**Background**

People who eat lobster, crab and nuts at home need a hand tool that breaks the shell without crushing the meat. Kitchen shops want a seafood cracker: two toothed jaws with handles, squeezed in one hand. The user is often wet-handed and works through a whole plate, so the tool must be ready for the next shell as soon as the hand relaxes.

**Goals**

- Take round shells from 14 to 25 mm across.
- Put at least 500 N on a 25 mm shell pushed fully into the jaws, from a 200 N squeeze.
- Leave at least 7 mm between the jaws when squeezed shut with nothing in them.
- Open by itself in any position, lifting either handle against its own weight.
- Need no more than 8 N to close when empty, wherever on the handles the hand pushes.

**Constraints**

- Volume: 100,000 a year.
- Size when open: no more than 180 mm long and 100 mm across the handles, so that one hand can span them.
- Mass: no more than 220 g.
- Hand: each handle must give a full grip to a hand 85 mm wide.
- Strength: no permanent bend from a 200 N squeeze on any shell in the range, or from 100 N pulling each handle outwards at its end.
- Environment: salt water, lemon juice and repeated dishwashing. All materials must suit food contact, and the handles must not slip in a wet hand.

# The design

**What the hand and the shell ask for**

An 85 mm hand set flush with the end of a handle presses about 42 mm in from that end. With handles reaching 152 mm from the pivots, the squeeze acts at 110 mm. To turn 200 N into 500 N, a 25 mm shell must sit no more than 44 mm from the pivots.

The strength case is the smallest shell, because it goes in deepest. A 14 mm shell pushed home bears about 14 mm from the pivots. A 200 N squeeze then loads each pivot with 200 × (110 − 14) / 14 = 1.4 kN and bends each arm with 200 × 96 = 19.2 N m.

**One pivot or two**

A single hinge with straight arms is the simplest layout. At the brief's limits its handles are 170 mm long and spread to 100 mm, about 15 degrees each side. With 10 mm bars, a 25 mm shell then sits some 64 mm from the hinge, and 200 N gives only 200 × 128 / 64 = 400 N. Bending the jaws around the shell would cure that, but adds a forming step.

Two pivots on a short link make the room at the top instead. With the pivots 21 mm apart and each arm open 10.3 degrees, the 25 mm shell bears about 34.5 mm down. The force is 200 × 110 / 34.5 = 640 N. Both arms are the same piece, one turned over.

The spacing also protects the meat. The 13.4 mm grips touch near their ends when each arm has swung 11.8 degrees, 1.5 degrees past parallel. The tooth tips are then 11.5 mm apart near the link and 9.8 mm at the far end. With the pivots only 13.4 mm apart, the shut jaws would be 4.5 mm apart.

Opening each arm 20 degrees would take larger shells, but the handles would stand about 136 mm across.

**Round arms that survive a hard squeeze**

Each arm is a 10 mm round bar. A 12 mm bar would make the pair weigh about 1.44 × 162 = 233 g, over the limit before anything else is added. The spring pocket is 6.5 mm across and its floor lies at least 3 mm off the bar's axis, clear of the pivot hole. An 8 mm bar is at most 5.3 mm wide there, too narrow to seat the 6 mm spring.

Ten gullets at 4.1 mm pitch form teeth about 1 mm high. At a gullet the section modulus is 76 mm³ on the tension side, so the stress is 19,200 / 76 = 253 MPa. Annealed 304 yields at about 210 MPa. Annealed 420 yields at about 350 MPa, but the spur that stops each arm sees about 630 MPa when a handle is pulled outwards. Hardened 420 yields at about 1,350 MPa, so the arms are 420, hardened after cutting.

At 200,000 arms a year, heading tools pay. The blank is headed from bright 10 mm wire, so the jaw keeps the wire's size and only the tang is reduced, to 9 mm. The nose is turned, and the teeth, pivot hole and spring pocket are machined. The gullets' 1.3 mm radius lets a 2.5 mm cutter in.

**A link that is hinge, stop and spring cage**

The link is one 1.2 mm sheet of 420 folded into two cheeks, 10.2 mm apart inside. It is stamped soft, folded and hardened. The tabs' inside bend radius is 1.5 thicknesses and the fold's is 3.8 mm.

Something must stop the arms when they open. Each arm has a short spur above its pivot, which runs in a notch in the link's spine. Contact is about 9 mm from the pivot, so an error of 0.1 mm there moves the arm only 0.6 degrees. The spur tapers by the opening angle, so its flank lies square on the notch's end.

Pulling outwards with 100 N at 150 mm puts 100 × 150 / 9 = 1.7 kN on the spur. Over 3.1 mm of width and 1.1 mm of sheet edge that is about 490 MPa of bearing, too much for soft sheet. This is why the link is hardened too. Even if the whole load sits at the spur's outer edge, 1.6 mm from its root, bending is about 630 MPa.

**Opening without a spring in the food**

A wire bow between the arms below the link would stand where the shells go. A short coil spring across the inside of the link stays clear of them. It is 6 mm in diameter, of 1.2 mm stainless 301 wire with eight working coils, and 17.5 mm long when free. Its ends sit in pockets in the arms. Two tabs turned inward under it leave a 4.1 mm gap, too narrow for the coil to fall through.

At about 20 N/mm it gives 40 N open, at 15.5 mm, and 68 N shut, at 14.2 mm. The shut seats lean 7.5 degrees each, so its short side is 14.2 − 6 × tan 7.5° = 13.4 mm. Eleven thicknesses of wire make 13.2 mm, and the 0.2 mm left is too little to be sure that it never goes solid. Grinding the ends flat would free one more thickness, and is to be settled before release.

**Rivets that cannot pinch the arms**

A plain rivet would draw the cheeks together as it is set. Each rivet therefore has a 4.4 mm shoulder that passes through the front cheek and the arm and seats on the inside of the rear cheek. Only a 3.7 mm tail goes through. Its end is hollow, and rolling it over takes about 5 mm² × 800 MPa = 4 kN, while the shoulder yields at 15.2 mm² × 450 MPa = 6.8 kN.

The rivets are cold-headed from 304 wire, which is ductile enough to roll over.

**Grips for wet hands**

The grips are black thermoplastic elastomer, moulded over the finished arms. They are 97 mm long, with 2.2 mm of wall over the tang. Elastomer does not bond to bare steel, so it fills two grooves in the tang, and a knurl rolled between them resists turning. The mould closes on the plain bar between the teeth and the grip.

**Order of assembly**

1. Mould a grip on each finished arm.
2. Slide the first arm into the link from the side. The notches are open at the ends to let the spurs in.
3. Push in the first rivet and put the spring in the arm's pocket.
4. Press the second arm in against the spring until the holes line up, and push in its rivet.
5. Roll over both tails on the rear cheek.

**Check against the brief**

- **Shells of 14 to 25 mm:** met for size. The last teeth hold a round shell of about 28 mm. A 14 mm shell against the link is squeezed by only 2.6 mm, or about 4 mm at the far teeth. Whether that cracks every leg is to be tested.
- **500 N on a 25 mm shell:** met, about 630 N after the spring's share.
- **7 mm between shut jaws:** met, 9.8 mm at the last teeth. The plain bar between teeth and grip closes to 8.2 mm as the grips touch, and a little less under a hard squeeze.
- **Opens by itself:** met by calculation. The spring gives 40 N × 3.6 mm = 144 N mm, less some loss from its tilted ends. A lever's weight takes about 0.9 N × 70 mm = 63 N mm. Return with a dirty hinge is to be tested.
- **8 N to close:** met, as long as the spring doesn't go solid. 68 N × 3 mm / 55 mm = 3.7 N at the worst place, and about 5 N with friction and tilt.
- **Size and mass:** met, 160 mm long of 180, 87 mm across of 100 and about 190 g of 220.
- **85 mm hand:** met, with 97 mm of grip.
- **200 N squeeze and 100 N outward pull:** met only with rivets of work-hardened 304. The rivet is the weakest piece. At the pull's 1.76 kN, half the load on a 3.4 mm lever gives 880 × 3.4 / 8.4 = 360 MPa, against 450 MPa. Annealed wire, at 210 MPa, would bend, so the rivet's drawing must call for the higher yield.
- **Salt water, lemon juice, dishwashing, food contact and wet grip:** to be tested.

Two trade-offs remain, and rust is an open risk. Shells over about 28 mm don't fit between the teeth. The link's gap varies by 0.15 mm either way, and the rivets' heads let it open only 0.1 mm past size, so side play runs from 0.05 to 0.3 mm and some tools will feel looser than others. The link drains at both ends, but a riveted hinge can't be wiped dry, and hardened 420 resists rust less well than 304. If salt pits it there, the arms and link need a more rust-resistant hardening steel.

design.py (build123d, millimetres) builds the pieces and their assembly, and ends with product, the parts list, where each made piece names the folder of its shop programs. Its other words: bodies: what moves as one, the first standing still; joins: how the copies of a body hold; joints: a tree, each at 0 in the pose drawn; stops: copies that meet at the end of a range; springs: their two ends; order: each copy with the way it comes from, and how far; show: about six seconds of the product at work; set: formed after fitting; yearly: how many are made in a year; spec: the ratings, loads, sizes and flows of such a product; tolerances: datums, sizes and fits that matter, by piece.

FILE: design.py
"""Seafood cracker: two toothed arms riveted into a folded link and held open by a coil spring."""
from math import asin, cos, degrees, radians, sin, tan

from build123d import *


# Arm; lengths run from the pivot
ARM_D = 10
OPEN_ANGLE = 10.3  # each arm, off the centre line
LEAN = radians(OPEN_ANGLE)
ARM_TRAVEL = 20.5  # one arm alone, until it meets the link's tabs
PIVOT_SPACING = 21
PIVOT_HOLE_D = 4.5
NOSE = 8.3  # a half ball inside the link's fold
TEETH, TOOTH_PITCH, FIRST_TOOTH = 10, 4.1, 7.6
TOOTH_LINE = 3.9  # from the arm's axis to the middle of the flanks
TOOTH_FLANK, TOOTH_R, GULLET_R = 42, 1.1, 1.3
RUN_ON = 0.4  # of the last flank, which keeps its gullet as deep before the steep step
TANG_D, TANG_START, TANG_TAPER, TANG_END, TANG_END_R = 9, 58, 1.5, 150, 1.5
GROOVE_D, GROOVE_WIDTH, GROOVES = 8, 3, (95, 140)  # these and a knurl between them key the grip

# Grip; its fine grain is left to a matt finish
GRIP_D, GRIP_START, GRIP_END = 13.4, 55, 152
GRIP_MOUTH_LENGTH, GRIP_LIP, GRIP_END_R = 3, 0.6, 3.5

# Link
SHEET = 1.2
SIDE_PLAY = 0.2
LINK_WIDTH, LINK_TOP, LINK_BOTTOM, LINK_CORNER_R = 30.5, 9.7, 4.4, 5
FOLD_R = 3.8  # inside; it leaves a narrow flat spine
TAB_WIDTH, TAB_CORNER_R = 9.6, SHEET / 2
TAB_R = 1.5 * SHEET
TAB_GAP = 4.1  # between the tips of the two tabs
INSIDE_Z = (ARM_D + SIDE_PLAY) / 2
CHEEK_Z = INSIDE_Z + SHEET

# Open stop: a spur on each nose runs in a notch in the spine; its taper lays it square on the notch's round end
SPUR_D, SPUR_TIP, SPUR_EDGE_R, SPUR_ROOT_R = 2.6, 10.5, 0.3, 0.5  # as turned
SPUR_TOP = LINK_TOP - 0.1  # as trimmed, with the arm open
NOTCH_WIDTH = 4.2
STOP_X = PIVOT_SPACING / 2 - SPUR_TIP * sin(LEAN) - SPUR_D / 2 * cos(LEAN)  # from the centre line

# Semi-tubular shoulder rivet
HEAD_D, HEAD_HEIGHT, HEAD_RIM, HEAD_EDGE_R = 6.5, 1.2, 0.9, 0.3
RIVET_PLAY = 0.1
TAIL_HOLE_D, TAIL_BORE, TAIL_SOLID = 3.8, 2.7, 1
CLINCH_D, CLINCH_HEIGHT, CLINCH_R = 5.5, 0.5, 0.4
SHOULDER_D = PIVOT_HOLE_D - RIVET_PLAY
TAIL_D = TAIL_HOLE_D - RIVET_PLAY

# Spring, and its seats as they lie from the pivots near mid stroke, where they stand parallel
SPRING_D, SPRING_WIRE, SPRING_COILS, SPRING_FREE = 6, 1.2, 8, 17.5
SEAT_ANGLE, SEAT_X, SEAT_DROP, SEAT_D = 6, 3, 3.4, 6.5
SEAT = Vector(SEAT_X, -SEAT_DROP).rotate(Axis.Z, SEAT_ANGLE - OPEN_ANGLE)
SPRING_SPAN = PIVOT_SPACING - 2 * SEAT.X  # open, along its axis: this sets its force
SPRING_FITTED = SPRING_SPAN - SPRING_D * tan(LEAN - radians(SEAT_ANGLE))  # open, along its short side


def arm_profile():
    """Half the section of the arm before milling: reduced tang, jaw, turned nose and spur."""
    r = ARM_D / 2
    heel, tip = (TANG_D / 2, -TANG_END), (SPUR_D / 2, SPUR_TIP)
    with BuildSketch() as profile:
        with BuildLine():
            Polyline((0, NOSE), (0, -TANG_END), heel, (TANG_D / 2, -TANG_START - TANG_TAPER), (r, -TANG_START), (r, NOSE - r))
            CenterArc((0, NOSE - r), r, 0, 90)
        make_face()
        Polygon((0, 0), (SPUR_D / 2 + SPUR_TIP * tan(LEAN), 0), tip, (0, SPUR_TIP), align=None)
        for corner, radius in ((heel, TANG_END_R), ((SPUR_D / 2, NOSE), SPUR_ROOT_R), (tip, SPUR_EDGE_R)):
            fillet(profile.vertices().sort_by_distance(corner)[0], radius)
    return profile.sketch


def gullets():
    """What is cut from the jaw: a rounded zigzag whose end flanks run out of the bar."""
    r = ARM_D / 2
    slope = tan(radians(TOOTH_FLANK))
    rise = TOOTH_PITCH / 4 * slope
    zigzag = [(TOOTH_LINE + rise * (-1) ** k, -FIRST_TOOTH - k * TOOTH_PITCH / 2) for k in range(1, 2 * TEETH)]
    (root, first), (_, last) = zigzag[0], zigzag[-1]
    with BuildSketch() as cut:
        Polygon((root + r, first + r / slope), *zigzag[:-1], (root - RUN_ON * slope, last - RUN_ON),
                (root + r, last - RUN_ON - r / 2), align=None)
        fillet(cut.vertices().filter_by_position(Axis.X, TOOTH_LINE, r), TOOTH_R)
        fillet(cut.vertices().sort_by(Axis.X)[:TEETH], GULLET_R)
    return cut.sketch


def make_arm():
    """Pivot on Z, tang toward -Y, teeth toward +X."""
    with BuildPart() as arm:
        revolve(arm_profile(), axis=Axis.Y)
        with BuildSketch():
            with Locations([(GROOVE_D / 2, -y) for y in GROOVES]):
                Rectangle(TANG_D, GROOVE_WIDTH, align=(Align.MIN, Align.CENTER))
        revolve(axis=Axis.Y, mode=Mode.SUBTRACT)
        extrude(gullets(), amount=ARM_D, both=True, mode=Mode.SUBTRACT)
        split(bisect_by=Plane.ZX.rotated((0, 0, OPEN_ANGLE)).offset(SPUR_TOP), keep=Keep.BOTTOM)
        Hole(PIVOT_HOLE_D / 2)

        # Spring seat
        with Locations(Rot(Z=SEAT_ANGLE) * Pos(SEAT_X, -SEAT_DROP) * Rot(Y=90)):
            Cylinder(SEAT_D / 2, ARM_D, align=(Align.CENTER, Align.CENTER, Align.MIN), mode=Mode.SUBTRACT)
    return arm.part


def grip_body():
    """The grip's outer form, in the arm's coordinates."""
    r, lip = GRIP_D / 2, ARM_D / 2 + GRIP_LIP
    shoulder = (r, -GRIP_START - GRIP_MOUTH_LENGTH)
    with BuildPart() as body:
        with BuildSketch() as profile:
            with BuildLine():
                Polyline((lip, -GRIP_START), (0, -GRIP_START), (0, -GRIP_END), (r, -GRIP_END), shoulder)
                TangentArc(shoulder, (lip, -GRIP_START), tangent=(0, 1))
            make_face()
            fillet(profile.vertices().group_by(Axis.Y)[0].sort_by(Axis.X)[-1], GRIP_END_R)
        revolve(axis=Axis.Y)
    return body.part


def make_grip():
    with BuildPart() as grip:
        add(grip_body())
        add(make_arm(), mode=Mode.SUBTRACT)
    return grip.part


def make_link():
    """Origin midway between the pivots. Two cheeks joined by a rounded fold; two tabs cage the spring."""
    tab_y = -LINK_BOTTOM - TAB_R - SHEET
    with BuildPart() as link:
        with BuildSketch(Plane.YZ) as section:
            with Locations((tab_y, 0)):
                Rectangle(LINK_TOP - tab_y, 2 * CHEEK_Z, align=(Align.MIN, Align.CENTER))
            fillet(section.vertices().group_by(Axis.X)[0], TAB_R + SHEET)
            fillet(section.vertices().group_by(Axis.X)[-1], FOLD_R + SHEET)
            offset(amount=-SHEET, mode=Mode.SUBTRACT)
            with Locations((tab_y, 0)):
                Rectangle(4 * SHEET, TAB_GAP, mode=Mode.SUBTRACT)
        extrude(amount=LINK_WIDTH, both=True)

        with BuildSketch() as face:
            with Locations((0, -LINK_BOTTOM)):
                Rectangle(LINK_WIDTH, 2 * LINK_TOP, align=(Align.CENTER, Align.MIN))
                fillet(face.vertices().group_by(Axis.Y)[0], LINK_CORNER_R)
                Rectangle(TAB_WIDTH, LINK_TOP)
            fillet(face.vertices().sort_by_distance((0, 0, 0))[:2], TAB_CORNER_R)
        extrude(amount=2 * CHEEK_Z, both=True, mode=Mode.INTERSECT)
        fillet(link.edges().filter_by(Axis.Y).sort_by_distance((0, tab_y, 0))[:4], TAB_CORNER_R)

        # A stop notch in each end of the spine
        with BuildSketch(Plane.XZ) as spine:
            Rectangle(LINK_WIDTH, 4 * CHEEK_Z)
            with GridLocations(LINK_WIDTH, 0, 2, 1):
                SlotOverall(LINK_WIDTH - 2 * STOP_X, NOTCH_WIDTH, mode=Mode.SUBTRACT)
            mouths = spine.vertices().filter_by_position(Axis.Y, -CHEEK_Z, CHEEK_Z).sort_by_distance((0, 0, 0))[-4:]
            fillet(mouths, TAB_CORNER_R)
        extrude(amount=2 * LINK_TOP, both=True, mode=Mode.INTERSECT)

        # The front cheek takes the rivets' shoulders and the rear one their tails
        for hole_d, depth in ((PIVOT_HOLE_D, CHEEK_Z), (TAIL_HOLE_D, -CHEEK_Z)):
            with BuildSketch():
                with GridLocations(PIVOT_SPACING, 0, 2, 1):
                    Circle(hole_d / 2)
            extrude(amount=depth, mode=Mode.SUBTRACT)
    return link.part


def make_rivet():
    """As set, along Z about the link's middle plane. The shoulder seats on the rear cheek; the tail is solid
    where it is sheared, and only its hollow end is rolled over."""
    rim, floor, end = CHEEK_Z + HEAD_RIM, -INSIDE_Z - TAIL_SOLID, -CHEEK_Z - CLINCH_HEIGHT
    crown = (0, CHEEK_Z + HEAD_HEIGHT)
    with BuildPart() as rivet:
        with BuildSketch(Plane.XZ) as profile:
            with BuildLine():
                Polyline(crown, (0, floor), (TAIL_BORE / 2, floor), (TAIL_BORE / 2, end), (CLINCH_D / 2, end),
                         (CLINCH_D / 2, -CHEEK_Z), (TAIL_D / 2, -CHEEK_Z), (TAIL_D / 2, -INSIDE_Z),
                         (SHOULDER_D / 2, -INSIDE_Z), (SHOULDER_D / 2, CHEEK_Z), (HEAD_D / 2, CHEEK_Z), (HEAD_D / 2, rim))
                TangentArc(crown, (HEAD_D / 2, rim), tangent=(1, 0))
            make_face()
            fillet(profile.vertices().sort_by_distance((HEAD_D / 2, rim, 0))[0], HEAD_EDGE_R)
            fillet(profile.vertices().group_by(Axis.Y)[0], CLINCH_R)
        revolve(axis=Axis.Z)
    return rivet.part


def make_spring():
    # The coil is drawn as a straight envelope, though its ends tilt to lie on the open seats
    with BuildPart() as spring:
        with BuildSketch():
            Circle(SPRING_D / 2)
            Circle(SPRING_D / 2 - SPRING_WIRE, mode=Mode.SUBTRACT)
        extrude(amount=SPRING_FITTED)
    return spring.part


SWING = round(OPEN_ANGLE + degrees(asin((PIVOT_SPACING - GRIP_D) / 2 / (GRIP_END - GRIP_END_R))), 2)  # the grips meet
MID_Z = CHEEK_Z + CLINCH_HEIGHT  # it lies on its rivet tails and the ends of its grips
LEFT_PIVOT, RIGHT_PIVOT = ((side * PIVOT_SPACING / 2, 0, MID_Z) for side in (-1, 1))
LEFT_SEAT, RIGHT_SEAT = ((side * SPRING_SPAN / 2, SEAT.Y, MID_Z) for side in (-1, 1))

if __name__ == "__main__":
    arm, grip, rivet = make_arm(), make_grip(), make_rivet()
    left = Pos(LEFT_PIVOT) * Rot(Z=-OPEN_ANGLE)
    right = Pos(RIGHT_PIVOT) * Rot(Z=OPEN_ANGLE) * Rot(Y=180)
    assembly = Compound(children=[
        Location((0, 0, MID_Z)) * make_link(),  # Link-1
        left * arm,  # Arm-1
        right * arm,  # Arm-2
        left * grip,  # Grip-1
        right * grip,  # Grip-2
        Location(LEFT_PIVOT) * rivet,  # Rivet-1
        Location(RIGHT_PIVOT) * rivet,  # Rivet-2
        Location((-SPRING_FITTED / 2, SEAT.Y, MID_Z), (0, 90, 0)) * make_spring(),  # Spring-1
    ])

product = {
    "name": "Seafood cracker",
    "yearly": 100000,
    "pieces": {
        "Link": {"folder": "link", "material": "stainless steel 420", "finish": "stainless steel"},
        "Arm": {"folder": "arm", "material": "stainless steel 420", "finish": "polished stainless steel"},
        "Grip": {"folder": "grip", "material": "TPE", "finish": "black rubber"},
        "Rivet": {"folder": "rivet", "material": "stainless steel 304", "finish": "stainless steel", "set": True},
        "Spring": {"folder": "spring", "material": "stainless spring steel 301", "finish": "stainless steel"},
    },
    "bodies": {
        "link": ["Link-1", "Rivet-1", "Rivet-2"],
        "left arm": ["Arm-1", "Grip-1"],
        "right arm": ["Arm-2", "Grip-2"],
    },
    "joins": [
        ["Rivet-1", "Link-1", "stake"], ["Rivet-2", "Link-1", "stake"],
        ["Grip-1", "Arm-1", "overmould"], ["Grip-2", "Arm-2", "overmould"],
    ],
    # Each range is one arm's with the other open; together they share 2 x SWING, when the grips meet
    "joints": [
        {"name": "left", "type": "hinge", "on": "link", "moves": "left arm", "at": LEFT_PIVOT, "axis": [0, 0, 1],
         "range": [0, ARM_TRAVEL]},
        {"name": "right", "type": "hinge", "on": "link", "moves": "right arm", "at": RIGHT_PIVOT, "axis": [0, 0, -1],
         "range": [0, ARM_TRAVEL]},
    ],
    "stops": [
        {"joint": "left", "at": 0, "between": ["Arm-1", "Link-1"]},
        {"joint": "right", "at": 0, "between": ["Arm-2", "Link-1"]},
        {"joint": "left", "at": ARM_TRAVEL, "between": ["Arm-1", "Link-1"]},
        {"joint": "right", "at": ARM_TRAVEL, "between": ["Arm-2", "Link-1"]},
    ],
    "springs": [{"copy": "Spring-1", "from": ["left arm", LEFT_SEAT], "to": ["right arm", RIGHT_SEAT]}],
    "order": [
        # The grips are moulded in place on the arms, not pushed on
        {"group": "left lever", "steps": [{"put": ["Arm-1"]}, {"put": ["Grip-1"], "from": [-tan(LEAN), -1, 0], "travel": 100}]},
        {"group": "right lever", "steps": [{"put": ["Arm-2"]}, {"put": ["Grip-2"], "from": [tan(LEAN), -1, 0], "travel": 100}]},
        {"put": ["Link-1"]},
        {"put": ["@left lever"], "from": [-1, 0, 0], "travel": 20},
        {"put": ["Rivet-1"], "from": [0, 0, 1], "travel": 20},
        {"put": ["Spring-1"], "from": [1, 0, 0], "travel": 30},
        {"put": ["@right lever"], "from": [1, 0, 0], "travel": 20},  # a fixture presses it against the spring
        {"put": ["Rivet-2"], "from": [0, 0, 1], "travel": 20},
    ],
    "show": [
        {"move": {"left": 6, "right": 6}, "seconds": 1.3},
        {"move": {"left": 9, "right": 9}, "seconds": 0.3},
        {"move": {"left": 0, "right": 0}, "seconds": 1.2},
        {"move": {"left": SWING, "right": SWING}, "seconds": 1.8},
        {"move": {"left": 0, "right": 0}, "seconds": 1.4},
    ],
    "tolerances": {  # these hold the arms' side play
        "Link": {"datums": [[0, 0, -INSIDE_Z], [-PIVOT_SPACING / 2, 0, -INSIDE_Z - SHEET / 2]],
                 "features": [{"at": [0, 0, INSIDE_Z], "place": 0.15}]},
        "Rivet": {"datums": [[(SHOULDER_D + HEAD_D) / 4, 0, CHEEK_Z], [SHOULDER_D / 2, 0, 0]],
                  "features": [{"at": [(TAIL_D + SHOULDER_D) / 4, 0, -INSIDE_Z], "place": 0.1}]},
    },
    "spec": {
        "size": [160, 87, 14],
        "grams": 190,
        "loads": [{"joint": "left", "newtons": 200}, {"joint": "right", "newtons": 200},
                  {"on": "Grip-1", "newtons": 100, "way": [-1, 0, 0], "at": [-35, -138, MID_Z]}],  # pried open
    },
}
